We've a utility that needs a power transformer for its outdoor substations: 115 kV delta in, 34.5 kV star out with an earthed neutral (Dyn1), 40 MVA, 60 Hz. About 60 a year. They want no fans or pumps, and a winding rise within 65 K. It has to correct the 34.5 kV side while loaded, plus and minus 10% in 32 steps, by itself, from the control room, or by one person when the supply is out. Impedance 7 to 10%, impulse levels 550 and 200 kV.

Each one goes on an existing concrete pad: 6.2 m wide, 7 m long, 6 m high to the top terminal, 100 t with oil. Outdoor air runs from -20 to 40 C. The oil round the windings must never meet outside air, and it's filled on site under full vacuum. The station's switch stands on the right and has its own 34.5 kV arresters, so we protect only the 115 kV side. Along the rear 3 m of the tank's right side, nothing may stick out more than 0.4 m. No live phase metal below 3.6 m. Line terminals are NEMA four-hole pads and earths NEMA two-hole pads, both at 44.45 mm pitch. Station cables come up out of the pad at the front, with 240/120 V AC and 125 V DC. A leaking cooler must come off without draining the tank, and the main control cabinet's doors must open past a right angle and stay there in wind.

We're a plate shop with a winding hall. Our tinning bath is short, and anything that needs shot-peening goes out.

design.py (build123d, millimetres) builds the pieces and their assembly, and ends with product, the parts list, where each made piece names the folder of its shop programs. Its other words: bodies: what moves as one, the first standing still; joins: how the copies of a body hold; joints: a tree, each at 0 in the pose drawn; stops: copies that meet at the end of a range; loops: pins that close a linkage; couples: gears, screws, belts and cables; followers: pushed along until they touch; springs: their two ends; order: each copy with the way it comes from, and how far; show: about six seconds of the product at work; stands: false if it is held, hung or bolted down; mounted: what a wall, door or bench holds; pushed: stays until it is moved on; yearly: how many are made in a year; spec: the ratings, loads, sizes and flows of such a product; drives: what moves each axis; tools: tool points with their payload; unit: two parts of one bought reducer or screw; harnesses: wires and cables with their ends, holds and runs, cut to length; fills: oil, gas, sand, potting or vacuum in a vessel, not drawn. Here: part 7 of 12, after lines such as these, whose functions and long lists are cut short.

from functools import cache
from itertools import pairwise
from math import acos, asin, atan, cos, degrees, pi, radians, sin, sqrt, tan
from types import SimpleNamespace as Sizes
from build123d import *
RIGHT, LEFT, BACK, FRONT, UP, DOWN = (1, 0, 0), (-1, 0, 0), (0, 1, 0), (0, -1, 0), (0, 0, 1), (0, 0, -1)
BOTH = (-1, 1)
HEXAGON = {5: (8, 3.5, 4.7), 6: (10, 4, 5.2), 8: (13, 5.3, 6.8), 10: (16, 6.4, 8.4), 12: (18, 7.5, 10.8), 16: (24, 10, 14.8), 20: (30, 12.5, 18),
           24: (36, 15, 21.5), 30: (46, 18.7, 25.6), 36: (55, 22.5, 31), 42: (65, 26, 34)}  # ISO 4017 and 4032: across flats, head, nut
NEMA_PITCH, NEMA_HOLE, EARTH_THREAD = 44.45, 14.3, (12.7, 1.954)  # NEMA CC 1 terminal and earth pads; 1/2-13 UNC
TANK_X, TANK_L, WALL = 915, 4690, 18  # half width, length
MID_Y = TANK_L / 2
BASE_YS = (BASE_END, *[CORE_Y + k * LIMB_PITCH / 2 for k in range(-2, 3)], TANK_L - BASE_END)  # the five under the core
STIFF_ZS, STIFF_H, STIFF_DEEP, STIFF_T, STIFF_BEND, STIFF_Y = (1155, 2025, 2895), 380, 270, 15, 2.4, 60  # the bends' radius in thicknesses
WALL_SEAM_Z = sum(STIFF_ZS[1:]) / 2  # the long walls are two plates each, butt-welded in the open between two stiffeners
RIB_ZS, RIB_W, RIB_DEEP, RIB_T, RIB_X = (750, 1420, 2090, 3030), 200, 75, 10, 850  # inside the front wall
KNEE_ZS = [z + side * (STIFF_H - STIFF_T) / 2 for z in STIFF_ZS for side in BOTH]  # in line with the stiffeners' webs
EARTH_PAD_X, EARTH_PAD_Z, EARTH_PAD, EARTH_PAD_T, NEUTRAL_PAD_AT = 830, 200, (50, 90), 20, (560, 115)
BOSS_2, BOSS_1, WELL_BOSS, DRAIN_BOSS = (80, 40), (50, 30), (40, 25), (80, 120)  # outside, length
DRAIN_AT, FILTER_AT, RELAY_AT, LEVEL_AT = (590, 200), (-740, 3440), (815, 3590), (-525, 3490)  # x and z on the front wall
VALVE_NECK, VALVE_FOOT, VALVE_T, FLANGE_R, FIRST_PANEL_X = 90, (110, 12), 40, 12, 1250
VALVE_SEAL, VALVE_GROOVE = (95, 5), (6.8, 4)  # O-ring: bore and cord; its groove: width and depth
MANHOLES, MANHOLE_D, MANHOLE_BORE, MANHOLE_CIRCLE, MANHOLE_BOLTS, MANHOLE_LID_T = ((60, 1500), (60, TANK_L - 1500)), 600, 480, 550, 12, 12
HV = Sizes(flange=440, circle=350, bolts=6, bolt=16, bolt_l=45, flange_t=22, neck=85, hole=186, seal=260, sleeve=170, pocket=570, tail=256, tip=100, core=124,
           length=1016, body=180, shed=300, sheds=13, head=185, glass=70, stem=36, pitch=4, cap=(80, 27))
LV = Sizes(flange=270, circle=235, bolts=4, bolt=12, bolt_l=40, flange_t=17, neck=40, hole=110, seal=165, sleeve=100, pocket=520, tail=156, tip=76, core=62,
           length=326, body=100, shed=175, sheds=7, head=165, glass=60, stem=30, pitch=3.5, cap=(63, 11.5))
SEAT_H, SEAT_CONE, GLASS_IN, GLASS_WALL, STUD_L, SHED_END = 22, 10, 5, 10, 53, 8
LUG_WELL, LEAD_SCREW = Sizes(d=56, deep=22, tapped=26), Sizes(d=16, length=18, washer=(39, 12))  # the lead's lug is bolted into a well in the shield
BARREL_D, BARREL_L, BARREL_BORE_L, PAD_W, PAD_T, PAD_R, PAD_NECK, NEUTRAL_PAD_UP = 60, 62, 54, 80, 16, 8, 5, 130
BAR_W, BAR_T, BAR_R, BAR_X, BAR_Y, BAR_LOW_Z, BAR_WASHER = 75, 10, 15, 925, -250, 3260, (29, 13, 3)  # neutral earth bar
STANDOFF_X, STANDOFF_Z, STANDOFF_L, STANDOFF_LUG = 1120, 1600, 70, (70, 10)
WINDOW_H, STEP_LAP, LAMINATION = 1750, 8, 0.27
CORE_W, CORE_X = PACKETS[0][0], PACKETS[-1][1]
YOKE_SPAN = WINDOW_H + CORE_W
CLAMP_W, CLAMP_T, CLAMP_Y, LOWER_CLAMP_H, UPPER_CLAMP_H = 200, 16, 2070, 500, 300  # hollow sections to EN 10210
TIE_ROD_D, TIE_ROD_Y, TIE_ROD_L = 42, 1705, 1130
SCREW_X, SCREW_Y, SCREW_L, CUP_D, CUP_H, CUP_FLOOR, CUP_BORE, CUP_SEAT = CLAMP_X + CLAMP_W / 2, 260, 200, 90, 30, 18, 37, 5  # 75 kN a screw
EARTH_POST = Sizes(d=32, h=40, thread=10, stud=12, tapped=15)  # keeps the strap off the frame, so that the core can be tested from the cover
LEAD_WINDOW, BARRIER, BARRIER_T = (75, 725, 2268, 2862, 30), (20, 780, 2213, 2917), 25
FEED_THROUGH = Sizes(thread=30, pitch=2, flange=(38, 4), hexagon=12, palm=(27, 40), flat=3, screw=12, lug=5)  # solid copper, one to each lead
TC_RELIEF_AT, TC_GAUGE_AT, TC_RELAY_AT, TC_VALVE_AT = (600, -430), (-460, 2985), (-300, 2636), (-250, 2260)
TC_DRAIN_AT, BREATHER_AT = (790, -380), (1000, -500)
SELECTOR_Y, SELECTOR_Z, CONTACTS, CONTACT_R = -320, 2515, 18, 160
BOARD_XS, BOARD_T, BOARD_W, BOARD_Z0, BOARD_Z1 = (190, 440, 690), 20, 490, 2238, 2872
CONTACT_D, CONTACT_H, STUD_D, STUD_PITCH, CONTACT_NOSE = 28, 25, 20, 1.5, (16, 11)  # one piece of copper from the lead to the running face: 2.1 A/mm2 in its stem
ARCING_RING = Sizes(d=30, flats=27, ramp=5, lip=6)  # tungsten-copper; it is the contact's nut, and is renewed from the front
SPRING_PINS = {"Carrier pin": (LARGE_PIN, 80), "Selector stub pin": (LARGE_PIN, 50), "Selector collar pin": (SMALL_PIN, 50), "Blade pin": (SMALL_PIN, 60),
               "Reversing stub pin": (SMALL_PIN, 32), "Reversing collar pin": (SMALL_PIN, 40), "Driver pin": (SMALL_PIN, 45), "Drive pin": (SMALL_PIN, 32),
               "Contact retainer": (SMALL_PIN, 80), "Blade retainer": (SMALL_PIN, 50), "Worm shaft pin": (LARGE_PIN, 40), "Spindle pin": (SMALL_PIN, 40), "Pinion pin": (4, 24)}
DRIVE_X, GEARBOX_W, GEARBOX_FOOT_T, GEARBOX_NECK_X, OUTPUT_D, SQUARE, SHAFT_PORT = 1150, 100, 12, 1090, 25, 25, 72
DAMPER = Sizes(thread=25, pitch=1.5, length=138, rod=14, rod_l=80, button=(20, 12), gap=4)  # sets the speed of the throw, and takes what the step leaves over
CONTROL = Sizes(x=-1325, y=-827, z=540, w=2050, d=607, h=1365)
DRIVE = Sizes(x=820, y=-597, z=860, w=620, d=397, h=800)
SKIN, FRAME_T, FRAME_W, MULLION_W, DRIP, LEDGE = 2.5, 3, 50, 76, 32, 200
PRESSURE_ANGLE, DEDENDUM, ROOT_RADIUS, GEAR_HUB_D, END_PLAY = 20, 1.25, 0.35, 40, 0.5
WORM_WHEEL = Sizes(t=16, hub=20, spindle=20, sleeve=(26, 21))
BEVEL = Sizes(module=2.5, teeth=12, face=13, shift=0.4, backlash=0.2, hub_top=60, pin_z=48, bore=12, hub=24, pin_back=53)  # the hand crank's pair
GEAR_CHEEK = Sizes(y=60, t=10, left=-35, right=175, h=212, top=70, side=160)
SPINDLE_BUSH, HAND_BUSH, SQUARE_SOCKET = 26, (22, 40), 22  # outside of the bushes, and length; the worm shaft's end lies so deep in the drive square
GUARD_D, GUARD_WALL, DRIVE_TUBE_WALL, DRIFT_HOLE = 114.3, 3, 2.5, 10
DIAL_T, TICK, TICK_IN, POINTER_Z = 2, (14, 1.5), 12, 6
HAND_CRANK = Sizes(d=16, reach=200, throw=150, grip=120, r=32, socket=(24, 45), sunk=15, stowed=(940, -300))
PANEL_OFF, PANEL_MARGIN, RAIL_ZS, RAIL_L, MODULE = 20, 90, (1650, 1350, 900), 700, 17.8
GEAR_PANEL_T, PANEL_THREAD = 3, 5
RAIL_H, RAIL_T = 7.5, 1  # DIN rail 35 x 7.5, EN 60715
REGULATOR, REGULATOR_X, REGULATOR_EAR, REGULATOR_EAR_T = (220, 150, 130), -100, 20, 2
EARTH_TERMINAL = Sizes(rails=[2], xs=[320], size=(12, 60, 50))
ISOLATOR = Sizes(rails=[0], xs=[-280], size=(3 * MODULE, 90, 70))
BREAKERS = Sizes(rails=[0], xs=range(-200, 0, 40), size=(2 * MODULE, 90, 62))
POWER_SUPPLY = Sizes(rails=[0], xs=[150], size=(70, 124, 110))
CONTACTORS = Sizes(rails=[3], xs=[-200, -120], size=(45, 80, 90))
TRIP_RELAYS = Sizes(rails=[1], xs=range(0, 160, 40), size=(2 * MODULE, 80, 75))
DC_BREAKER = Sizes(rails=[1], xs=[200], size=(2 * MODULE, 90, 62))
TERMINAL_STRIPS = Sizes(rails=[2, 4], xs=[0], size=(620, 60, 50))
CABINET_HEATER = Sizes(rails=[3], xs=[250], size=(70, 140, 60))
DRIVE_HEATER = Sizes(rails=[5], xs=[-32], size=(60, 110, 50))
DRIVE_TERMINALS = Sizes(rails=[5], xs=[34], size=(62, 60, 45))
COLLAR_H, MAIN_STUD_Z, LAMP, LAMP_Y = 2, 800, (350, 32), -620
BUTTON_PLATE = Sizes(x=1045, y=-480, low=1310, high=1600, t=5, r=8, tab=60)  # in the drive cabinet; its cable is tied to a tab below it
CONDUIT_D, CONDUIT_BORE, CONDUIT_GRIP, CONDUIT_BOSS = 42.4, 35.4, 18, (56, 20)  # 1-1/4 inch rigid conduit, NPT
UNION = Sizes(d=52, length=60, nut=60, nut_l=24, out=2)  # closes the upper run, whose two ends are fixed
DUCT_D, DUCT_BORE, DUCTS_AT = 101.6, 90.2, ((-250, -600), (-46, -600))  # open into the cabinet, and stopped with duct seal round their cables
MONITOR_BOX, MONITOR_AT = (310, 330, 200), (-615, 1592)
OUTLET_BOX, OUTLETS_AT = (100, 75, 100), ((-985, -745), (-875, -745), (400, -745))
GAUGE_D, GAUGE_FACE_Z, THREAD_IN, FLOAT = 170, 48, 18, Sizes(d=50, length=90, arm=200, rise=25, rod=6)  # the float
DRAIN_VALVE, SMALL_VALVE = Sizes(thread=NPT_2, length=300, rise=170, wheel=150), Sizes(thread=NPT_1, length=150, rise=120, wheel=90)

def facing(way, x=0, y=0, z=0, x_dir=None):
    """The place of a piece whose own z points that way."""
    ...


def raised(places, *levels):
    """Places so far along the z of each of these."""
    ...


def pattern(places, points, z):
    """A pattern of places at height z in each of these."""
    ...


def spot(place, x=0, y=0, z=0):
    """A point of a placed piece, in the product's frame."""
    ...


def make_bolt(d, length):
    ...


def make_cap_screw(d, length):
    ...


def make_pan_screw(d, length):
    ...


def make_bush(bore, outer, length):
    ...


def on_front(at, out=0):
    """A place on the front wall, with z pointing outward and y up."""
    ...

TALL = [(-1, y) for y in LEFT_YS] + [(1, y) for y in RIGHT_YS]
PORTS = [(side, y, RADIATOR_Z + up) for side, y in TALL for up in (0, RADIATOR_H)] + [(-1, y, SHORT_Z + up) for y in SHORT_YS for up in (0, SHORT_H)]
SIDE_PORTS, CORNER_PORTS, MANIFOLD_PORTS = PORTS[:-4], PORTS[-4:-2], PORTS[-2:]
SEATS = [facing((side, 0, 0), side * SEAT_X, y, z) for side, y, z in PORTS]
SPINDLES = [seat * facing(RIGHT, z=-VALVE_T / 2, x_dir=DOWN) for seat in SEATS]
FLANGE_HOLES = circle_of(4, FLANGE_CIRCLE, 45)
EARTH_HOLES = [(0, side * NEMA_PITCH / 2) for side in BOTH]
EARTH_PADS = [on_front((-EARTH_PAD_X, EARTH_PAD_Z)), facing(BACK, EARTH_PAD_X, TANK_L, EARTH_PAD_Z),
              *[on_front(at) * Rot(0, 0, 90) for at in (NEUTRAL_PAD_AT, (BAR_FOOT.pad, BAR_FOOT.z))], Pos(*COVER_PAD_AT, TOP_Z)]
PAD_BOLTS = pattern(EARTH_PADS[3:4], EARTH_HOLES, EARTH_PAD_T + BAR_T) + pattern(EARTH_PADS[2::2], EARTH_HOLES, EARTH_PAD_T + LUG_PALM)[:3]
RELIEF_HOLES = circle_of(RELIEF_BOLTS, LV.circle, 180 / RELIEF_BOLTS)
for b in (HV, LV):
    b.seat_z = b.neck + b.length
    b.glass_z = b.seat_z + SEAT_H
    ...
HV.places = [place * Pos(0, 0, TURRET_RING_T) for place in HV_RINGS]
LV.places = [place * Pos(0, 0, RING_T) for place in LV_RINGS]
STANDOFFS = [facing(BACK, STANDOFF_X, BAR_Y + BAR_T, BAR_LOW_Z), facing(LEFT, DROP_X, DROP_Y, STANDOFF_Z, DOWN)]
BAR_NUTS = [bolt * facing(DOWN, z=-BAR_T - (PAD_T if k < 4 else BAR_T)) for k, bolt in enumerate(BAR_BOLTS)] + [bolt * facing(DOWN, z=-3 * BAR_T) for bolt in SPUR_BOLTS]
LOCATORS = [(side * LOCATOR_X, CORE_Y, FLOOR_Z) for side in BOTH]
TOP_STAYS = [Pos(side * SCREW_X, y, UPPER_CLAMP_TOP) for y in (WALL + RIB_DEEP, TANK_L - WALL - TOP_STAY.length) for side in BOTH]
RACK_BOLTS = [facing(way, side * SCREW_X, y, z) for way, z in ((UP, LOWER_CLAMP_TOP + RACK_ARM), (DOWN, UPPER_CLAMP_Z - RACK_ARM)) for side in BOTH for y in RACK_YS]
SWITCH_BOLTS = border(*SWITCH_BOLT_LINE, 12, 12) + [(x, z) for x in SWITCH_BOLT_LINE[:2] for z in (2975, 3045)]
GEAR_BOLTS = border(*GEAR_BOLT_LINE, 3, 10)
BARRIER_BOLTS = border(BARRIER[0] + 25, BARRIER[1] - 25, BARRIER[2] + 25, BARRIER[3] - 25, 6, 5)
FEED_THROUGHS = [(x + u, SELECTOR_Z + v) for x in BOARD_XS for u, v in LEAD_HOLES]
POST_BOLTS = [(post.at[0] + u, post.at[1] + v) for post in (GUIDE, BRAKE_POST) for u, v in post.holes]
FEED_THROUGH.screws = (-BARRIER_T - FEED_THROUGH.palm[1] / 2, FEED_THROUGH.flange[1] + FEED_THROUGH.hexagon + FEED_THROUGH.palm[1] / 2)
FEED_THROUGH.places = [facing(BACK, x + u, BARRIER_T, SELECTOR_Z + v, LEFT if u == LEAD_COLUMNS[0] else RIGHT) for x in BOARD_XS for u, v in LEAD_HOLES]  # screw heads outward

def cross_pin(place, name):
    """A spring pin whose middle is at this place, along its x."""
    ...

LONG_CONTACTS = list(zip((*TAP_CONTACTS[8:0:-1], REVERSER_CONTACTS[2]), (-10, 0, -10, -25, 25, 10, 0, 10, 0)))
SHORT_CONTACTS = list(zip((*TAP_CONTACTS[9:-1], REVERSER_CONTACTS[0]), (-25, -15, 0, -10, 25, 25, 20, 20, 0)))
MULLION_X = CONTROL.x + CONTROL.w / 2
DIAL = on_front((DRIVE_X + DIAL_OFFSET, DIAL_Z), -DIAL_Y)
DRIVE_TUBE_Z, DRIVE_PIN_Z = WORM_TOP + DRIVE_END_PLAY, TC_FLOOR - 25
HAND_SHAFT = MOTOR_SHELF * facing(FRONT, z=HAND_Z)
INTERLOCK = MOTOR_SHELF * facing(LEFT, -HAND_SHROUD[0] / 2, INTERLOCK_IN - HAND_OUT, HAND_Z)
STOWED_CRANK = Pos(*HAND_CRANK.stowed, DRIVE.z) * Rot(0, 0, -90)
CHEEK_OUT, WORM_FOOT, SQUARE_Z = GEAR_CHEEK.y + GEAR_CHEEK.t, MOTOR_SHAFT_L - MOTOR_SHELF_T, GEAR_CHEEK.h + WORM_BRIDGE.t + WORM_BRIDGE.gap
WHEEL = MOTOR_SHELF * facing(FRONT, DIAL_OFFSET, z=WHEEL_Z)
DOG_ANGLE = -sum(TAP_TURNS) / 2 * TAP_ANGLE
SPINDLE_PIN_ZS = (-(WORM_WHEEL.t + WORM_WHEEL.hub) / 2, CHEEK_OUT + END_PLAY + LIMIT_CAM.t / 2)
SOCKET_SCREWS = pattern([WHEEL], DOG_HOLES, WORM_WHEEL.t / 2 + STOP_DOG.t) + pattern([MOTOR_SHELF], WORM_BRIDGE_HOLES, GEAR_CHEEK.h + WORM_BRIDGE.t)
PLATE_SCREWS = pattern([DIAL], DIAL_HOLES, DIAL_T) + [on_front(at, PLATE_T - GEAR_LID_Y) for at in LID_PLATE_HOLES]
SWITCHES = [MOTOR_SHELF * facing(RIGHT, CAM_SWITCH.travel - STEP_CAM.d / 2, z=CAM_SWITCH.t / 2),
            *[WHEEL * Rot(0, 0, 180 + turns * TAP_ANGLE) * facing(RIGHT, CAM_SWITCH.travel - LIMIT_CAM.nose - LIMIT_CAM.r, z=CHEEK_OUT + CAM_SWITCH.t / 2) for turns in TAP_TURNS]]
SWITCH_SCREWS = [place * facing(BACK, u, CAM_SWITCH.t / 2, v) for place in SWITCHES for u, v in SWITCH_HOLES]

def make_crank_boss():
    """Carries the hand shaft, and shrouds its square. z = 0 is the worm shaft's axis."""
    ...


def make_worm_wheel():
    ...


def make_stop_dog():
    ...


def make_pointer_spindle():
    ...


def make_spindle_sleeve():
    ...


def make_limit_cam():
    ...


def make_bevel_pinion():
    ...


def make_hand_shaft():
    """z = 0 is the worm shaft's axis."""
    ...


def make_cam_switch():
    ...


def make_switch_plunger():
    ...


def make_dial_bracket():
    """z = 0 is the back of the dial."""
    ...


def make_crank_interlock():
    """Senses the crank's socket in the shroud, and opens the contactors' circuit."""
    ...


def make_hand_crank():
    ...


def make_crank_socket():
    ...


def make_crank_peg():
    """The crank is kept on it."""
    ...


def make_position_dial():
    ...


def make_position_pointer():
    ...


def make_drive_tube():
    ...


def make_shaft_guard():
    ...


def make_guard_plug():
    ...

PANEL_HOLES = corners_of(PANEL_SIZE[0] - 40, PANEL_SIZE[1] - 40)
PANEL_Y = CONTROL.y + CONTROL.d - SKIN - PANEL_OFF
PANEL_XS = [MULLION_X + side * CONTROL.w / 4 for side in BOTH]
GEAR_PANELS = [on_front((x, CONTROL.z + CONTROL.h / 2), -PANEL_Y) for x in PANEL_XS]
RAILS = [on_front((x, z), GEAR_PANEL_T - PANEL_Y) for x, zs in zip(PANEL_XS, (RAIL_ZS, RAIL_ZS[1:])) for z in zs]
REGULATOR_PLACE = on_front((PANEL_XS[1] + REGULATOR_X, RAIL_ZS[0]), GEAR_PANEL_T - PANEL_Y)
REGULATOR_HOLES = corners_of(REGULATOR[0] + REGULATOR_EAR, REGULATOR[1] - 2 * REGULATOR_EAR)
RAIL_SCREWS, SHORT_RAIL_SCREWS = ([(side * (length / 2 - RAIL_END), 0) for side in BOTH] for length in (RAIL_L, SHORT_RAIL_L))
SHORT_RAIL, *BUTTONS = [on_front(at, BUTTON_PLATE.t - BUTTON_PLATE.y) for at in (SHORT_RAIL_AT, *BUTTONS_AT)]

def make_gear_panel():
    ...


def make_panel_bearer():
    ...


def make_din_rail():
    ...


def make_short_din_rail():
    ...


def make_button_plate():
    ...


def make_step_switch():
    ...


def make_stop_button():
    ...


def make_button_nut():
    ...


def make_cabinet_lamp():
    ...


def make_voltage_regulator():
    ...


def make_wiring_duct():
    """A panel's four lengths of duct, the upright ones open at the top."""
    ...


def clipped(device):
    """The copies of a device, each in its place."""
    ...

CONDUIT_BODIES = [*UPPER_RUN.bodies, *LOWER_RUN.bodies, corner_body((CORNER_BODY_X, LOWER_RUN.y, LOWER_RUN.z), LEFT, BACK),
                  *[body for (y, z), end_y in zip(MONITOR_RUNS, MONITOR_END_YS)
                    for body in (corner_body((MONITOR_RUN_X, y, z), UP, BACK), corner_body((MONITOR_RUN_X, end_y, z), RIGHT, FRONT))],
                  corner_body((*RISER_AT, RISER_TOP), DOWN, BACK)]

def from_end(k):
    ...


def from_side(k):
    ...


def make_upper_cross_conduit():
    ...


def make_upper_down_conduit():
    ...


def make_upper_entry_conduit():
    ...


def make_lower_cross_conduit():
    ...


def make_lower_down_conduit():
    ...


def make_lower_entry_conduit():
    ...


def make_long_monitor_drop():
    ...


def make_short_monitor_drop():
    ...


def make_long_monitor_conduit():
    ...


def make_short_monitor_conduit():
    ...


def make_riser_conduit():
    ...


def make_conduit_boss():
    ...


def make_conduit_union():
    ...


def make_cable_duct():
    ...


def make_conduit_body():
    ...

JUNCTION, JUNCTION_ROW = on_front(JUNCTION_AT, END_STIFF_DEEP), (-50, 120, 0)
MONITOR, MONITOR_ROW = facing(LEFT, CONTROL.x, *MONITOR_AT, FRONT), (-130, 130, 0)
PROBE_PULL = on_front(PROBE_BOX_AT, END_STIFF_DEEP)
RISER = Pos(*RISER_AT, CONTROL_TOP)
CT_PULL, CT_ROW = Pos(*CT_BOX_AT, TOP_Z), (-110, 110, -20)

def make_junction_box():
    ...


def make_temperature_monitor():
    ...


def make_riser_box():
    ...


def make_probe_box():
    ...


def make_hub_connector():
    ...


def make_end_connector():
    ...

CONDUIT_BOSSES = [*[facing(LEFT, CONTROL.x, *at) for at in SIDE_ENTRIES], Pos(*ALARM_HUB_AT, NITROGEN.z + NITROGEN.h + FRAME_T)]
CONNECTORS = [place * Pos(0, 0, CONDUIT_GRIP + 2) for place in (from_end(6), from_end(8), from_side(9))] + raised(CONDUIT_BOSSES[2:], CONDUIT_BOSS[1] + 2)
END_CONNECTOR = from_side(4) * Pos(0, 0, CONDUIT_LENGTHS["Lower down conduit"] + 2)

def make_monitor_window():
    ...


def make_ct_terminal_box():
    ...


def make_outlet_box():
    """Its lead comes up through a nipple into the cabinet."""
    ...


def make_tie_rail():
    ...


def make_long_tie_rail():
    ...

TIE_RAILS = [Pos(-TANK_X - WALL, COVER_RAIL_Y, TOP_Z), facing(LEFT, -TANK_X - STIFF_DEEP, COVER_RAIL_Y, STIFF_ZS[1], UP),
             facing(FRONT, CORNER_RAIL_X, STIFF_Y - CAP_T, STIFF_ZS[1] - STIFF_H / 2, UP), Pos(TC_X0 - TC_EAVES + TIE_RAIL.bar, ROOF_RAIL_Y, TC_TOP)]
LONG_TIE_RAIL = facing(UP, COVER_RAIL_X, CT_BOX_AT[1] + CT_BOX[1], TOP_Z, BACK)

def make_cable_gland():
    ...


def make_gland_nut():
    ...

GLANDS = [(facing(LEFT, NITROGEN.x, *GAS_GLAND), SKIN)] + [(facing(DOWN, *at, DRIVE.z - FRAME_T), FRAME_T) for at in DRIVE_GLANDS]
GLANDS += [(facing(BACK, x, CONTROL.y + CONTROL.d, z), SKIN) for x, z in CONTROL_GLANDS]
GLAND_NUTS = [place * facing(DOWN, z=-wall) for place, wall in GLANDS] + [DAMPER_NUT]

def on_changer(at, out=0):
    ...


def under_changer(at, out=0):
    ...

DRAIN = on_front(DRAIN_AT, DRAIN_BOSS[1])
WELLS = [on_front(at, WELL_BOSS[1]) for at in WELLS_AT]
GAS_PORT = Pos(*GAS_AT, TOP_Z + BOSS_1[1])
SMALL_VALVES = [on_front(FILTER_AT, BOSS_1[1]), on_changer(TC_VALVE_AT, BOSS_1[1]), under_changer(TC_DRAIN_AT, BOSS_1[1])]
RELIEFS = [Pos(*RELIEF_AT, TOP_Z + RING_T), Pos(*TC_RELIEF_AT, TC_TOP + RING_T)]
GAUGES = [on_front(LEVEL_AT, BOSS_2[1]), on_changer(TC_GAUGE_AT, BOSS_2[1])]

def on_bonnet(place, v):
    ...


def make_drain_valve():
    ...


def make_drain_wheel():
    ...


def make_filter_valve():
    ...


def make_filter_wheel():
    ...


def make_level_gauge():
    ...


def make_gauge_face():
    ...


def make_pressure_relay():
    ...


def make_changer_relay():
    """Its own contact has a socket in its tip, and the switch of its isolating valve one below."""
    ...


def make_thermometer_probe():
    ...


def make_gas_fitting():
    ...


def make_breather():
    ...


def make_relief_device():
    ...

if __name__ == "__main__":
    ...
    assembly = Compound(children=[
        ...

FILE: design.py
        WHEEL * make_worm_wheel(),  # Worm wheel-1
        WHEEL * Pos(0, 0, WORM_WHEEL.t / 2) * Rot(0, 0, DOG_ANGLE) * make_stop_dog(),  # Stop dog-1
        *[place * make_cap_screw(6, 35) for place in SOCKET_SCREWS],  # Socket screw
        WHEEL * make_pointer_spindle(),  # Pointer spindle-1
        WHEEL * Pos(0, 0, WORM_WHEEL.t / 2) * make_spindle_sleeve(),  # Spindle sleeve-1
        *[place * make_bush(WORM_WHEEL.spindle, SPINDLE_BUSH, GEAR_CHEEK.t) for place in raised([WHEEL], GEAR_CHEEK.y, -CHEEK_OUT)],  # Spindle bush
        WHEEL * Pos(0, 0, CHEEK_OUT + END_PLAY) * make_limit_cam(),  # Limit cam-1
        *[cross_pin(place * Rot(0, 0, 90), "Spindle pin") for place in raised([WHEEL], *SPINDLE_PIN_ZS)],  # Spindle pin
        *[place * make_cam_switch() for place in SWITCHES],  # Cam switch
        *[place * make_switch_plunger() for place in SWITCHES],  # Switch plunger
        *[place * make_pan_screw(4, 25) for place in SWITCH_SCREWS],  # Switch screw
        HAND_SHAFT * Rot(0, 0, 180) * make_crank_boss(),  # Crank boss-1
        HAND_SHAFT * Pos(0, 0, GEAR_CHEEK.y) * make_bush(HAND_CRANK.d, *HAND_BUSH),  # Hand shaft bush-1
        HAND_SHAFT * make_hand_shaft(),  # Hand shaft-1
        HAND_SHAFT * facing(DOWN) * make_bevel_pinion(),  # Bevel pinion-1
        cross_pin(HAND_SHAFT * Pos(0, 0, BEVEL.pin_back), "Pinion pin"),  # Pinion pin-1
        INTERLOCK * make_crank_interlock(),  # Crank interlock-1
        DIAL * make_dial_bracket(),  # Dial bracket-1
        DIAL * make_position_dial(),  # Position dial-1
        *[place * make_pan_screw(3, 8) for place in PLATE_SCREWS],  # Plate screw
        DIAL * Pos(0, 0, POINTER_Z) * make_position_pointer(),  # Position pointer-1
        DIAL * Pos(0, 0, POINTER_Z + DIAL_T) * make_bolt(6, 12),  # Pointer bolt-1
        Pos(DRIVE_X, SELECTOR_Y, DRIVE_TUBE_Z) * make_drive_tube(),  # Drive tube-1
        cross_pin(facing(RIGHT, DRIVE_X, SELECTOR_Y, DRIVE_PIN_Z), "Drive pin"),  # Drive pin-1
        Pos(DRIVE_X, SELECTOR_Y, DRIVE.z + DRIVE.h + FRAME_T) * Rot(0, 0, 180) * make_shaft_guard(),  # Shaft guard-1
        facing(FRONT, DRIVE_X, SELECTOR_Y - GUARD_D / 2, DRIVE_PIN_Z) * make_guard_plug(),  # Guard plug-1
        STOWED_CRANK * make_crank_peg(),  # Crank peg-1
        STOWED_CRANK * make_crank_socket(),  # Crank socket-1
        STOWED_CRANK * Pos(0, 0, HAND_CRANK.socket[1] - HAND_CRANK.sunk) * make_hand_crank(),  # Hand crank-1
        Pos(0, BUTTON_PLATE.y, 0) * make_button_plate(),  # Button plate-1
        BUTTONS[0] * make_step_switch(),  # Step switch-1
        BUTTONS[1] * make_stop_button(),  # Stop button-1
        *[place * facing(DOWN, z=-BUTTON_PLATE.t) * make_button_nut() for place in BUTTONS],  # Button nut
        SHORT_RAIL * make_short_din_rail(),  # Short DIN rail-1
        *clipped(DRIVE_HEATER),  # Drive heater
        *clipped(DRIVE_TERMINALS),  # Drive terminals

        *[place * Pos(u, 0, -PANEL_OFF) * make_panel_bearer() for place in GEAR_PANELS for u, _ in PANEL_HOLES[::2]],  # Panel bearer
        *[place * make_gear_panel() for place in GEAR_PANELS],  # Gear panel
        *[place * make_bolt(8, 20) for place in pattern(GEAR_PANELS, PANEL_HOLES, GEAR_PANEL_T)],  # Panel bolt
        *[place * make_din_rail() for place in RAILS],  # DIN rail
        *[place * make_bolt(PANEL_THREAD, 10) for place in pattern(RAILS, RAIL_SCREWS, RAIL_T) + pattern([SHORT_RAIL], SHORT_RAIL_SCREWS, RAIL_T)],  # Rail bolt
        *[on_front((x, 0), GEAR_PANEL_T - PANEL_Y) * make_wiring_duct() for x in PANEL_XS],  # Wiring duct
        REGULATOR_PLACE * make_voltage_regulator(),  # Voltage regulator-1
        *[REGULATOR_PLACE * Pos(*at, REGULATOR_EAR_T) * make_bolt(PANEL_THREAD, 10) for at in REGULATOR_HOLES],  # Regulator bolt
        *clipped(EARTH_TERMINAL),  # Earth terminal
        *clipped(ISOLATOR),  # Supply isolator
        *clipped(BREAKERS),  # Circuit breaker
        *clipped(POWER_SUPPLY),  # Power supply
        *clipped(CONTACTORS),  # Motor contactor
        *clipped(TRIP_RELAYS),  # Trip relay
        *clipped(DC_BREAKER),  # DC breaker
        *clipped(CABINET_HEATER),  # Cabinet heater
        *clipped(TERMINAL_STRIPS),  # Terminal strip
        facing(DOWN, MULLION_X, LAMP_Y, CONTROL.z + CONTROL.h) * make_cabinet_lamp(),  # Cabinet lamp-1

        *[place * make_conduit_body() for place in CONDUIT_BODIES],  # Conduit body
        from_side(0) * make_upper_cross_conduit(),  # Upper cross conduit-1
        from_end(0) * make_upper_down_conduit(),  # Upper down conduit-1
        from_end(1) * Pos(0, 0, CONDUIT_GRIP + UNION.out) * make_conduit_union(),  # Conduit union-1
        from_side(1) * make_upper_entry_conduit(),  # Upper entry conduit-1
        from_side(2) * make_lower_cross_conduit(),  # Lower cross conduit-1
        *[place * make_lower_down_conduit() for place in (from_end(2), from_side(4))],  # Lower down conduit
        from_side(3) * make_lower_entry_conduit(),  # Lower entry conduit-1
        from_end(5) * make_long_monitor_drop(),  # Long monitor drop-1
        from_side(5) * make_long_monitor_conduit(),  # Long monitor conduit-1
        from_end(7) * make_short_monitor_drop(),  # Short monitor drop-1
        from_side(7) * make_short_monitor_conduit(),  # Short monitor conduit-1
        from_end(9) * make_riser_conduit(),  # Riser conduit-1
        *[place * make_conduit_boss() for place in CONDUIT_BOSSES],  # Conduit boss
        *[place * make_hub_connector() for place in CONNECTORS],  # Hub connector
        END_CONNECTOR * make_end_connector(),  # End connector-1
        *[Pos(*at) * make_cable_duct() for at in DUCTS_AT],  # Cable duct
        JUNCTION * make_junction_box(),  # Junction box-1
        PROBE_PULL * make_probe_box(),  # Probe box-1
        RISER * make_riser_box(),  # Riser box-1
        MONITOR * make_temperature_monitor(),  # Temperature monitor-1
        MONITOR * Pos(0, 0, MONITOR_BOX[2]) * make_monitor_window(),  # Monitor window-1
        CT_PULL * make_ct_terminal_box(),  # CT terminal box-1
        *[facing(DOWN, *at, CONTROL.z - FRAME_T) * make_outlet_box() for at in OUTLETS_AT],  # Outlet box
        *[place * make_cable_gland() for place, _ in GLANDS],  # Cable gland
        *[place * make_gland_nut() for place in GLAND_NUTS],  # Gland nut
        *[place * make_tie_rail() for place in TIE_RAILS],  # Tie rail
        LONG_TIE_RAIL * make_long_tie_rail(),  # Long tie rail-1

        *[place * make_relief_device() for place in RELIEFS],  # Relief device
        *[place * make_bolt(LV.bolt, LV.bolt_l) for place in pattern(RELIEFS, RELIEF_HOLES, LV.flange_t)],  # Relief bolt
        DRAIN * make_drain_valve(),  # Drain valve-1
        on_bonnet(DRAIN, DRAIN_VALVE) * make_drain_wheel(),  # Drain wheel-1
        *[place * make_filter_valve() for place in SMALL_VALVES],  # Filter valve
        *[on_bonnet(place, SMALL_VALVE) * make_filter_wheel() for place in SMALL_VALVES],  # Filter wheel
        *[place * make_level_gauge() for place in GAUGES],  # Level gauge
        *[place * make_gauge_face() for place in raised(GAUGES, GAUGE_FACE_Z)],  # Gauge face
        on_front(RELAY_AT, BOSS_2[1]) * make_pressure_relay(),  # Pressure relay-1
        on_changer(TC_RELAY_AT, BOSS_1[1]) * make_changer_relay(),  # Changer relay-1
        *[place * make_thermometer_probe() for place in WELLS],  # Thermometer probe
        GAS_PORT * make_gas_fitting(),  # Gas fitting-1
        under_changer(BREATHER_AT, BOSS_1[1]) * make_breather(),  # Breather-1
    ])


# ---------------------------------------------------------------- the product, module by module
GREY, RADIATOR_GREY, PORCELAIN_GREY = "#c6cac4 paint", "#a3aeab paint", "#aab6b8 paint"
STEEL, STRONG, SHEET, STAINLESS, COPPER = "mild steel S235", "structural steel S355", "steel DC01", "stainless steel 304", "copper ETP"
CAST_BRASS, PRESSBOARD = "brass CC754S", "#b98d4f plastic"
pieces, counts, bodies = {}, {}, {"tank": []}
joins, joints, loops, stops, harnesses = [], [], [], [], []


def made(name, n=1, material=STEEL, finish=GREY, **more):
    counts[name] = n
    pieces[name] = {"folder": name.lower().replace(" ", "_"), "material": material, "finish": finish, **more}


def bought(name, n, what, **more):
    counts[name] = n
    pieces[name] = {"bought": what, **more}


def each(*names):
    """The copies that these names stand for: all of a piece, or the one that is numbered."""
    return [copy for name in names for copy in ([f"{name}-{k + 1}" for k in range(counts[name])] if name in counts else [name])]


def share(name, k, parts):
    """The k-th of so many equal shares of a piece's copies."""
    n = counts[name] // parts
    return each(name)[k * n:(k + 1) * n]


def join(how, name, *hosts):
    """Joins the copies of a piece, in equal shares, to the copies of the hosts."""
    mine, theirs = each(name), each(*hosts)
    joins.extend([copy, theirs[k * len(theirs) // len(mine)], how] for k, copy in enumerate(mine))


def put(names, way=UP, travel=100, **more):
    """A step of assembly."""
    copies = each(names) if isinstance(names, str) else each(*names)
    return {"put": copies, **more} if "path" in more or "in_place" in more else {"put": copies, "from": list(way), "travel": travel, **more}


def group(name, steps, way=UP, travel=100, **more):
    """A sub-assembly that is built aside, and the step that fits it."""
    return [{"group": name, "steps": steps}, put("@" + name, way, travel, **more)]


def thread(d, pitch, start, end, male=True):
    return {"male": male, "d": d, "pitch": pitch, "from": list(start), "to": list(end)}


# Tank and cover: square butt seams submerged-arc welded from both sides, gas-shielded fillets.
# Under full vacuum, or 0.7 bar and the oil's head, the stiffeners bear 140 MPa, the knees 180, the cover braces 190 and the base 205.
# The walls bear 120 from the pressure alone, and 260 at their foot once the stiffeners have given their 8 mm.
for name, n in {"Front wall": 1, "Rear wall": 1, "Left wall": 1, "Right wall": 1, "Left upper wall": 1, "Right upper wall": 1, "Side stiffener": 3, "Long stiffener": 3,
                "Front stiffener": 2, "Rear stiffener": 3, "Front rib": len(RIB_ZS), "Corner knee": len(KNEE_ZS), "Cover brace": 4, "Lifting lug": 4,
                "Tank floor": 1, "Base channel": len(BASE_YS)}.items():
    made(name, n, STRONG)
for name, n in {"Side rim": 2, "End rim": 2, "Side stiffener cap": 12, "End stiffener cap": 10,
                "Jack pad": 4, "Jack gusset": 8, "Upright rib": 1, "Rigging bracket": 2, "Rigging cheek": 2, "Drain boss": 1, "Large boss": 3, "Small boss": 5, "Gas boss": 1, "Well boss": 3,
                "Manifold": 2, "Manifold cap": 2, "Manifold stub": 2,
                "Tank cover": 1, "Cover lug": 4, "Leaning turret": 2, "Upright turret": 1, "Turret ring": 3, "Cover pad": 2,
                "Manhole ring": 2, "Manhole lid": 2, "Manhole eye": 2, "Arrester arm": 2, "Arm flange": 2, "Beam seat": 2, "Arrester beam": 1, "Arrester pedestal": 3, "Arrester seat": 3}.items():
    made(name, n)
for name, n in {"Cover insert": 1, "LV turret": 3, "LV pad": 4}.items():
    made(name, n, STAINLESS)
made("Earth pad", len(EARTH_PADS), STAINLESS, "stainless steel", threads=[thread(*EARTH_THREAD, (u, v, 0), (u, v, EARTH_PAD_T), False) for u, v in EARTH_HOLES])
made("Manhole gasket", 2, "rubber NBR", "black rubber")
bought("Manhole bolt", 2 * MANHOLE_BOLTS, "ISO4017 M12x35")

BUTTERFLY = "weld-neck radiator butterfly valve DN 80, EN 50216-8, with locking lever"
bought("Radiator valve", len(SEATS), BUTTERFLY, material=STEEL, finish=GREY, grams=6200, threads=[thread(16, 2, (*at, -VALVE_T), (*at, 0), False) for at in FLANGE_HOLES])
bought("Valve disc", len(SEATS), BUTTERFLY, material=STEEL, finish=GREY, grams=600)

END_WALLS, SIDE_WALLS, UPPER_WALLS = ("Front wall", "Rear wall"), ("Left wall", "Right wall"), ("Left upper wall", "Right upper wall")


def wall_at(side, z):
    return (UPPER_WALLS if z > WALL_SEAM_Z else SIDE_WALLS)[side > 0]


for name in ("Base channel", *END_WALLS, *SIDE_WALLS):
    join("weld", name, "Tank floor")
for wall in SIDE_WALLS + UPPER_WALLS:
    for end in END_WALLS:
        join("weld", wall, end)
for side, lower, upper, stiffener in zip(BOTH, SIDE_WALLS, UPPER_WALLS, ("Side stiffener", "Long stiffener")):
    join("weld", upper, lower)
    join("weld", stiffener, *[wall_at(side, z) for z in STIFF_ZS])
for name, *hosts in (("End rim", "Front wall", "Rear wall"), ("End rim", "Side rim-1"), ("End rim", "Side rim-2"),
                     ("Side rim", *UPPER_WALLS), ("Lifting lug", *UPPER_WALLS), ("Lifting lug", "Side rim"), ("Lifting lug", "Side stiffener-3", "Long stiffener-3"),
                     ("Jack pad", *SIDE_WALLS), ("Front rib", "Front wall"), ("Corner knee", "Rear wall"), ("Corner knee", *[wall_at(-1, z) for z in KNEE_ZS]),
                     ("Side stiffener cap", "Side stiffener", "Long stiffener"), ("Front stiffener", "Front wall"), ("Rear stiffener", "Rear wall"),
                     ("End stiffener cap", "Front stiffener", "Rear stiffener"), ("Jack gusset", "Jack pad"),
                     ("Jack gusset", "Left wall", "Front wall", "Rear wall", "Left wall", "Front wall", "Right wall", "Right wall", "Rear wall"),
                     ("Rigging bracket", "Front wall", "Rear wall"), ("Rigging cheek", "Rigging bracket"), ("Earth pad", "Front wall", "Rear wall", "Front wall", "Front wall", "Tank cover"),
                     ("Manifold", "Rear wall"), ("Manifold cap", "Manifold"), ("Manifold stub", "Manifold"),
                     ("Radiator valve", *[wall_at(side, z) for side, _, z in SIDE_PORTS], *["Rear wall"] * len(CORNER_PORTS), "Manifold stub"), ("Manhole eye", "Manhole lid"),
                     ("Side rim", "Tank cover"), ("End rim", "Tank cover"),
                     ("Turret ring", "Leaning turret-1", "Upright turret", "Leaning turret-2"),
                     ("LV turret", "Cover insert"), ("LV pad", "Cover insert", "LV turret"),
                     ("Upright rib", "Left wall"), ("Upright rib", "Side stiffener-1"), ("Arrester arm", "Left upper wall"), ("Arrester arm", "Side rim-1"),
                     ("Arm flange", "Arrester arm"), ("Beam seat", "Arrester arm"), ("Beam seat", "Arrester beam"),
                     ("Arrester pedestal", "Arrester beam"), ("Arrester seat", "Arrester pedestal")):
    join("weld", name, *hosts)
for name in ("Cover insert", "Cover brace", "Cover lug", "Leaning turret", "Upright turret", "Cover pad-1", "Gas boss", "Manhole ring"):
    join("weld", name, "Tank cover")
WALL_BOSSES = each("Drain boss", "Large boss-1", "Large boss-2", "Small boss-1", "Well boss")
for port in WALL_BOSSES:
    join("weld", port, "Front wall")


def at_ports(side, *names):
    """The copies that belong to the radiator ports of one side."""
    copies = each(*names)
    return [copy for k, copy in enumerate(copies) if PORTS[k * len(PORTS) // len(copies)][0] == side]


tank_steps = [put("Base channel"), put("Tank floor"), put(END_WALLS), put(SIDE_WALLS), put(UPPER_WALLS),
              put("Front rib", BACK), put("Corner knee", (1, -1, 0)), put("Side rim"), put("End rim"),
              put(["Front stiffener", "Earth pad-1", "Earth pad-3", "Earth pad-4", *WALL_BOSSES], FRONT), put(each("End stiffener cap")[:4], FRONT),
              put(["Rear stiffener", "Earth pad-2", "Manifold"], BACK), put([*each("End stiffener cap")[4:], "Manifold cap"], BACK), put("Manifold stub", LEFT)]
for k, (side, way) in enumerate(zip(BOTH, (LEFT, RIGHT))):
    tank_steps += [put(unit, way) for unit in zip(at_ports(side, "Radiator valve"), at_ports(side, "Valve disc"))]
    tank_steps += [put(("Side stiffener", "Long stiffener")[k], way, 300)]
    tank_steps += [put(share(name, k, 2), way, 300) for name in ("Side stiffener cap", "Jack pad", "Jack gusset", "Lifting lug")]
tank_steps += [put(["Rigging bracket", "Upright rib", "Arrester arm"], LEFT, 300), put(["Rigging cheek", "Arm flange"], LEFT, 300),
               put("Beam seat"), put("Arrester beam"), put("Arrester pedestal"), put("Arrester seat")]
cover_steps = [put("Tank cover"), put("Cover insert"), put("Cover brace", DOWN),
               put(["Cover lug", "Leaning turret", "Upright turret", "LV turret", "Gas boss", "Manhole ring", "Earth pad-5", "Tie rail-1", "Long tie rail-1"]), put(["Turret ring", "LV pad", "Cover pad-1"])]
manhole_steps = [put("Manhole gasket"), *[step for k in (1, 2) for step in group(f"manhole lid {k}", [put(f"Manhole lid-{k}"), put(f"Manhole eye-{k}")])], put("Manhole bolt")]

# Cooling: detachable radiators and their valves are catalogue units on the standard DN 80 flange
bought("Radiator", len(TALL), "pressed-steel transformer radiator EN 50216-6, 34 panels 520 x 2700", material=SHEET, finish=RADIATOR_GREY, grams=825000)
bought("Short radiator", 2, "pressed-steel transformer radiator, 34 panels 380 x 2050", material=SHEET, finish=RADIATOR_GREY, grams=480000)
bought("Radiator seal", len(SEATS), "ORING {}x{}".format(*VALVE_SEAL), material="rubber NBR")
bought("Radiator bolt", 4 * len(SEATS), "ISO4017 M16x50")
for k, (place, pair) in enumerate(zip(SPINDLES, zip(each("Valve disc"), each("Radiator valve")))):
    name = f"radiator valve {k + 1}"
    bodies[name] = [pair[0]]
    joints.append({"name": name, "type": "hinge", "on": "tank", "moves": name, "at": spot(place), "axis": BACK, "range": [0, 90], "holds_by": pair})
    stops += [{"joint": name, "at": at, "between": pair} for at in (0, 90)]
cooling_steps = [put(at_ports(side, *names), way, 110) for side, way in zip(BOTH, (LEFT, RIGHT))
                 for names in (["Radiator seal"], ["Radiator", "Short radiator"])]
flange_corners = {}
for k, ((side, y, z), at) in enumerate((port, spot(seat, *hole)) for port, seat in zip(PORTS, SEATS) for hole in FLANGE_HOLES):
    flange_corners.setdefault((side, 1 if at[1] > y else -1, 900 if z > 2000 else -400), []).append(k + 1)
for (side, along, rise), numbers in flange_corners.items():
    cooling_steps.append(put([f"Radiator bolt-{k}" for k in numbers], path=[[55 * side, 0, 0], [0, 20 * along, 0], [0, 0, rise]]))

# Bushings: catalogue units, filled and tested by their maker; the terminals and flange gaskets are made here
made("HV flange gasket", 3, "rubber NBR", "black rubber")
made("Pad gasket", 6, "rubber NBR", "black rubber")
for name, *hosts in (("HV flange gasket", "Turret ring"), ("Pad gasket", "LV pad", "Cover pad"), ("Manhole gasket", "Manhole ring")):
    join("glue", name, *hosts)
bought("Lead screw", 7, "hexagon screw M16 x 30 with captive conical washer", material=STEEL, finish="zinc steel", threads=[thread(LEAD_SCREW.d, 2, (0, 0, -LEAD_SCREW.length), (0, 0, 0))])
bushing_steps = [put(["HV flange gasket", "Pad gasket"])]
BUSHING_PARTS = (("flange", "aluminium A356", GREY), ("porcelain", "porcelain", PORCELAIN_GREY), ("stem", COPPER, "aluminium"), ("sight glass", "amber glass", "#8a6410 plastic"))
for kind, b, rating, masses in (("HV", HV, "115 kV, 550 kV BIL, 800 A", (19000, 98000, 33000, 700)), ("LV", LV, "34.5 kV, 200 kV BIL, 1200 A", (6500, 13000, 15000, 600))):
    n = len(b.places)
    for (name, material, finish), grams in zip(BUSHING_PARTS, masses):
        bought(f"{kind} {name}", n, f"oil-filled condenser bushing {rating}, with sight glass and test tap", material=material, finish=finish, grams=grams)
    pieces[f"{kind} stem"]["threads"] = [thread(b.stem, b.pitch, (0, 0, b.terminal_z), (0, 0, b.nut_z + STUD_L)),
                                         thread(LEAD_SCREW.d, 2, (0, 0, b.lug_z), (0, 0, b.lug_z + LUG_WELL.tapped), False)]
    made(f"{kind} terminal", 3, CAST_BRASS, "brass", threads=[thread(b.stem, b.pitch, (0, 0, 0), (0, 0, BARREL_BORE_L), False)])
    bought(f"{kind} flange bolt", b.bolts * n, f"ISO4017 M{b.bolt}x{b.bolt_l}")
    for k, place in enumerate(b.places):
        number = k + 1 + len(HV.places) * (b is LV)
        up = tuple(Plane(place).z_dir)
        down = [-v for v in up]
        bushing_steps.append(put([f"{kind} {name}-{k + 1}" for name, *_ in BUSHING_PARTS], up, 1000))
        x, y, _ = spot(place, z=b.lug_z - 60)
        hole_x, hole_y = MANHOLES[y > MID_Y]
        inward = 150 if x < 0 else -150
        bushing_steps += [put(share(f"{kind} flange bolt", k, n), up, 45),
                          put(f"Lead screw-{number}", path=[Vector(down) * 60, [inward, 0, 0], [0, 0, 300], [hole_x - x - inward, hole_y - y, 0], [0, 0, 900]])]
made("Neutral terminal", 1, CAST_BRASS, "brass", threads=pieces["LV terminal"]["threads"])
for name in ("top", "down", "spur", "cross", "drop", "link", "leg", "foot"):
    made(f"Neutral {name} bar", 1, COPPER, "copper")
join("solder", "Neutral leg bar", "Neutral foot bar")  # silver-brazed with the torch
made("Standoff lug", len(STANDOFFS))
bought("HV arrester", 3, "station-class metal-oxide surge arrester 96 kV", material="silicone", finish="#26262e plastic", grams=38000)
bought("Arrester bolt", 9, "ISO4017 M12x30")
bought("HV current transformer", 3, "bushing current transformer 300:5 A", material="cast epoxy", finish="#7a5a34 plastic", grams=24000)
bought("LV current transformer", 4, "bushing current transformer 1200:5 A", material="cast epoxy", finish="#7a5a34 plastic", grams=21000)
bought("CT bolt", 14, "ISO4017 M10x100")
bought("Bar bolt", len(BAR_NUTS), "ISO4017 M12x50")
bought("Pad bolt", len(PAD_BOLTS), "hexagon bolt 1/2-13 UNC x 1 inch", material="phosphor bronze", finish="bronze",
       threads=[thread(*EARTH_THREAD, (0, 0, -2 * EARTH_THREAD[0]), (0, 0, 0))])
bought("Bar nut", len(BAR_NUTS), "hexagon nut M12 with captive conical washer", material=STEEL, finish="zinc steel",
       threads=[thread(12, 1.75, (0, 0, BAR_WASHER[2]), (0, 0, BAR_WASHER[2] + HEXAGON[12][2]), False)])
bought("Standoff insulator", len(STANDOFFS), "standoff insulator 70 mm, M12 inserts", material="BMC", finish="#7a3a2a plastic", grams=330,
       threads=[thread(12, 1.75, (0, 0, z), (0, 0, z + 20), False) for z in (0, STANDOFF_L - 20)])
bought("Standoff bolt", 2 * len(STANDOFFS), "ISO4017 M12x25")
for k, place in enumerate(HV.places):
    up = tuple(Plane(place).z_dir)
    bushing_steps.append(put(f"HV terminal-{k + 1}", up))
    cover_steps += [put(f"HV current transformer-{k + 1}", [-v for v in up], 400), put(share("CT bolt", k, 7), [-v for v in up], 110)]
cover_steps += [put("LV current transformer", DOWN, 200), put(each("CT bolt")[6:], DOWN, 110)]
bushing_steps += [put(["LV terminal", "Neutral terminal", "HV arrester"]), put(["Arrester bolt", "Pad bolt-5"], UP, 31),
                  put("Standoff insulator-1", FRONT), put("Standoff bolt-2", BACK, 30), put("Standoff insulator-2", RIGHT), put("Standoff bolt-4", LEFT, 30),
                  put("Neutral cross bar"), put("Standoff bolt-1", FRONT, 30), put("Neutral top bar"), put("Neutral down bar", FRONT, 50), put("Neutral spur bar", FRONT, 50),
                  put("Neutral drop bar", RIGHT), put("Standoff bolt-3", RIGHT, 30), put(each("Bar bolt")[:8], RIGHT, 55), put(each("Bar bolt")[-4:], FRONT, 55),
                  put(each("Bar nut")[:6], LEFT, 30), put(each("Bar nut")[6:8], path=[[-30, 0, 0], [0, 0, -150], [300, 0, 0]]), put(each("Bar nut")[-4:], BACK, 30)]
bar_foot_steps = [*group("earth bar foot", [put("Neutral foot bar"), put("Neutral leg bar", RIGHT)], FRONT, 750), put(each("Pad bolt")[:4], FRONT, 30),
                  put("Neutral link bar", path=[[0, 0, 300], [800, 0, 0]]), put(each("Bar bolt")[8:10], RIGHT, 55), put(each("Bar nut")[8:10], LEFT, 30)]

# Core and coils
for name, n in {"Yoke": 2, "Outer limb": 2, "Centre limb": 1}.items():
    made(name, n, "grain-oriented electrical steel", "steel")
for name, n in {"Core foot": 3, "Clamp bridge": 2, "Press cup": 12}.items():
    made(name, n, STEEL, "white paint")
for name, n in {"Lock plate": 6, "Lock pin": 6, "Lower clamp": 2, "Upper clamp": 2, "Locator pin": len(LOCATORS), "Top stay": len(TOP_STAYS)}.items():
    made(name, n, STRONG, "white paint")
made("Core earth strap", 1, COPPER, "tin")
made("Static ring", 6, "densified wood", "#2b2b2b paint")
made("Phase barrier", 2, "pressboard", PRESSBOARD)
bought("Core earth bolt", 1, "ISO4017 M10x12")
bought("Core earth post", 1, "standoff insulator 40 mm, M10 stud and insert", material="BMC", finish="#7a3a2a plastic", grams=90,
       threads=[thread(10, 1.5, (0, 0, -EARTH_POST.h - EARTH_POST.stud), (0, 0, -EARTH_POST.h)), thread(10, 1.5, (0, 0, -EARTH_POST.tapped), (0, 0, 0), False)])
for name, n in {"Foot pad": 3, "Bridge pad": 2, "Clamp board": 8, "Bottom ring": 3, "Pressure ring": 3, "End ring": 6, "HV lead rack": 3, "Tap lead rack": 3,
                "HV lead rail": 1, "LV lead rail": 1, "Lead cleat": 3, "Support block": 6}.items():
    made(name, n, "laminated pressboard", PRESSBOARD)
CYLINDERS = ("Core cylinder", "LV wrap", "Barrier cylinder", "HV wrap", "Outer cylinder")
WINDINGS = {"LV winding": "Core cylinder", "HV winding": "Barrier cylinder", "Regulating winding": "Outer cylinder"}
for name in CYLINDERS:
    made(name, 3, "insulation winding", PRESSBOARD)
made("Angle ring", 6, "insulation winding", PRESSBOARD)
for name in WINDINGS:
    made(name, 3, "copper winding", "copper")
for name, n, what in (("Tie rod", 4, f"ROD M{TIE_ROD_D}x{TIE_ROD_L}"), ("Tie rod nut", 8, f"ISO4032 M{TIE_ROD_D}"), ("Bridge bolt", 4, "ISO4017 M16x35"),
                      ("Press screw", 12, f"ISO4017 M36x{SCREW_L}"), ("Press screw nut", 12, "ISO4032 M36"), ("Rack bolt", len(RACK_BOLTS), "ISO4017 M16x100")):
    bought(name, n, what)
for name, *hosts in (("Locator pin", "Tank floor"), ("Lock plate", "Lower clamp"), ("Lock pin", "Upper clamp"), ("Core foot", "Lower clamp-1"), ("Core foot", "Lower clamp-2"),
                     ("Top stay", "Upper clamp", "Upper clamp"), ("Top stay", "Front rib-4", "Rear wall")):
    join("weld", name, *hosts)
join("rests", "Core foot", "Tank floor")
for name in CYLINDERS:
    join("glue", name, *share("End ring", 0, 2))
for name, *hosts in (("Lock plate", *("Outer limb-1", "Centre limb", "Outer limb-2") * 2), ("Support block", "Lower clamp"), ("Bridge pad", "Clamp bridge"),
                     ("Foot pad", "Core foot"), ("Clamp board", "Lower clamp", "Upper clamp"), ("End ring", "Bottom ring", "Pressure ring"), *WINDINGS.items(),
                     ("Support block", "Bottom ring", "Bottom ring"), ("Angle ring", "Static ring"),
                     ("HV lead rack", "HV lead rail"), ("Tap lead rack", "LV lead rail"), ("Static ring", "HV winding"), ("Lead cleat", "Outer cylinder"),
                     ("Phase barrier", *each("HV lead rack")[1:]), ("Phase barrier", *each("Tap lead rack")[1:])):
    join("glue", name, *hosts)


def wound(name):
    """Three coils are wound on their cylinders, and lowered over the limbs."""
    steps = []
    for k in (1, 2, 3):
        rings = [put(f"{part}-{n}", way) for part in ("Static ring", "Angle ring") for n, way in ((2 * k - 1, DOWN), (2 * k, UP)) if name == "HV winding"]
        steps += group(f"{name} {k}", [put(f"{WINDINGS[name]}-{k}"), put(f"{name}-{k}", in_place="wound"), *rings], UP, YOKE_SPAN)
    return steps


def clamping_steps(level, clamp, welded_on):
    steps = []
    for k, (way, inside) in enumerate(((LEFT, RIGHT), (RIGHT, LEFT))):
        weldment = [put(f"{clamp}-{k + 1}"), put(share(welded_on, k, 2), way if level else inside, 2 * CLAMP_W)]
        steps += [put(share("Clamp board", 2 * level + k, 4), way), *group(f"{clamp.lower()} {k + 1}", weldment, way)]
    return steps + [put(share("Tie rod", level, 2), RIGHT, TIE_ROD_L), put(share("Tie rod nut", level, 4), LEFT, 50), put(share("Tie rod nut", 2 + level, 4), RIGHT, 50)]


active_steps = [put("Core foot"), put("Foot pad"), put("Yoke-1"), put(["Outer limb", "Centre limb"], UP, CORE_W),
                *clamping_steps(0, "Lower clamp", "Lock plate"), put("Support block"),
                *[put(rings, UP, YOKE_SPAN + 100) for rings in ("Bottom ring", share("End ring", 0, 2))],
                *wound("LV winding"), put("LV wrap", UP, YOKE_SPAN), *wound("HV winding"), put("HV wrap", UP, YOKE_SPAN), *wound("Regulating winding"),
                *[put(rings, UP, WINDOW_H / 2) for rings in (share("End ring", 1, 2), "Pressure ring")],
                put("Press cup"), put("Yoke-2", UP, CORE_W), *clamping_steps(1, "Upper clamp", "Lock pin"),
                put(share("Press screw nut", 0, 2), LEFT), put(share("Press screw nut", 1, 2), RIGHT), put("Press screw", UP, SCREW_L), put("Bridge pad"),
                put("Clamp bridge", UP, 200), put(["Bridge bolt", "Core earth post"]), put("Core earth strap", UP, 200), put("Core earth bolt"),
                put("HV lead rack", LEFT, 300), put(["Tap lead rack", "Lead cleat"], RIGHT, 300),
                *[put(share("Rack bolt", k, 4), path=[[0, 0, 105 * up], [0, 60, 0], [600 * side, 0, 0]]) for k, (up, side) in enumerate((u, s) for u in (1, -1) for s in BOTH)],
                put("Phase barrier", LEFT, 2 * TANK_X), put("HV lead rail"), put("LV lead rail", path=[[0, 0, 40], [0, TANK_L, 0]])]

# Tap changer
LAMINATE, ROD_GREEN, TUNGSTEN_COPPER = "#9c3b24 plastic", "#b9c08a plastic", "tungsten-copper contact"
for name in ("Changer back", "Changer partition", "Changer deck", "Changer roof", "Changer face", "Switch lid", "Gear lid", "Lid handle", "Lid lug"):
    made(name)
for name in ("Switch lid gasket", "Gear lid gasket", "Barrier gasket"):
    made(name, 1, "rubber NBR", "black rubber")
for name in ("Selector stub", "Selector collar", "Reversing collar"):
    made(name, 1, "steel C45", "blackened steel")
for name in ("Geneva wheel", "Geneva driver", "Winding disc", "Tappet"):
    made(name, 1, "alloy steel 42CrMo4", "blackened steel")
for name in ("Reversing stub", "Reversing fork", "Lock disc", "Tappet guide", "Brake post"):
    made(name, 1, STRONG, "blackened steel")
for name in ("Selector bearing", "Reversing bearing", "Eccentric", "Tappet bush"):
    made(name, 1, "phosphor bronze", "bronze")
for name in ("Selector shaft", "Reversing shaft"):
    made(name, 1, "pultruded GRP", ROD_GREEN)
made("Changer case", 1, STRONG)
made("Board lug", 6, STEEL, "white paint")
made("Barrier board", 1, "G10 laminate", LAMINATE)
made("Phase board", 3, "G10 laminate", LAMINATE)
for name in ("Contact carrier", "Blade hub"):
    made(name, 3, "G10 laminate", ROD_GREEN)
for name, n in {"Arcing ring": 3 * (CONTACTS + 3), "Arcing tip": 6, "Transition contact": 6}.items():
    made(name, n, TUNGSTEN_COPPER, "bronze")
made("Contact spring", 6, "spring steel", "steel")
made("Blade spring", 12, "spring steel", "steel")
for name in ("Throw pin", "Geneva pin", "Store pin", "Winding pin"):
    made(name, 1, "bearing steel 100Cr6", "steel")
made("Store spring", 1, "spring steel VDSiCr", "steel")  # valve spring wire to EN 10270-2, shot-peened after coiling
made("Brake spring", 1, "spring steel", "steel")
made("Brake shoe", 1, "phenolic laminate", LAMINATE)
for name, n in {"Short fixed contact": 3 * len(SHORT_CONTACTS), "Long fixed contact": 3 * len(LONG_CONTACTS), "Common contact": 3, "Neutral contact": 6, "Neutral link": 3,
                "Collector ring": 3, "Collector stud": 3, "Moving contact": 6, "Reversing blade": 6}.items():
    made(name, n, COPPER, "silver")
for name in ("Short fixed contact", "Long fixed contact", "Common contact", "Neutral contact"):
    pieces[name]["threads"] = [thread(STUD_D, STUD_PITCH, (0, 0, BOARD_T - 3 * STUD_PITCH), (0, 0, BOARD_T + CONTACT_H - CONTACT_NOSE[1]))]
pieces["Arcing ring"]["threads"] = [thread(STUD_D, STUD_PITCH, (0, 0, 0), (0, 0, CONTACT_H - ARCING_RING.lip - 1.5 * STUD_PITCH), False)]
bought("Feed-through", len(FEED_THROUGHS), "oil-tight screw-in feed-through terminal M30 x 2, 1000 A, with its FKM seal, and a palm with an M12 screw and conical washer at each end",
       material=COPPER, finish="silver", threads=[thread(FEED_THROUGH.thread, FEED_THROUGH.pitch, (0, 0, -BARRIER_T), (0, 0, 0))])
SHOCK_ABSORBER = "adjustable hydraulic shock absorber M25 x 1.5, stroke 40, 100 J, for side loads to 15 degrees, with return spring"
bought("Damper", 1, SHOCK_ABSORBER, material=STEEL, finish="blackened steel", grams=350, threads=[thread(DAMPER.thread, DAMPER.pitch, (0, 0, 0), (0, 0, DAMPER.length))])
bought("Damper rod", 1, SHOCK_ABSORBER, material="steel C45", finish="chrome", grams=110)
bought("Driver bush", 2, "sintered bronze bush ISO 2795, 25 x 32 x 20", material="sintered bronze", finish="bronze")
bought("End washer", 1, "large washer ISO 7093 for M10", material=STEEL, finish="zinc steel")
for name in ("Roller inner ring", "Roller outer ring"):
    bought(name, 1, "BEARING 6014")
for name, n, what in (("Lid bolt", len(SWITCH_BOLTS + GEAR_BOLTS), "ISO4017 M12x25"), ("Barrier bolt", len(BARRIER_BOLTS), "ISO4017 M12x40"),
                      ("Board bolt", 12, "ISO4017 M12x35"), ("Collector bolt", 3, "ISO4017 M12x40"),
                      ("End screw", 1, "ISO4762 M10x20"), ("Tappet nut", 1, "ISO7040 M16"), ("Post bolt", len(POST_BOLTS), "ISO4017 M12x30"),
                      ("Transition nut", 6, "ISO7040 M8"), ("Wheel bolt", 4, "ISO4017 M10x40"), ("Gearbox bolt", 4, "ISO4017 M8x20")):
    bought(name, n, what)
for name, (d, length) in SPRING_PINS.items():
    n = 3 if name in ("Carrier pin", "Blade pin", "Contact retainer", "Blade retainer") else 2 if name in ("Worm shaft pin", "Spindle pin") else 1
    bought(name, n, f"slotted spring pin ISO 8752, {d} x {length}", material="spring steel", finish="blackened steel")
for name, size in (("Selector seal", "30 x 42 x 7"), ("Reversing seal", "20 x 32 x 7")):
    bought(name, 1, f"radial shaft lip seal DIN 3760, {size}", material="rubber FKM", finish="black rubber")
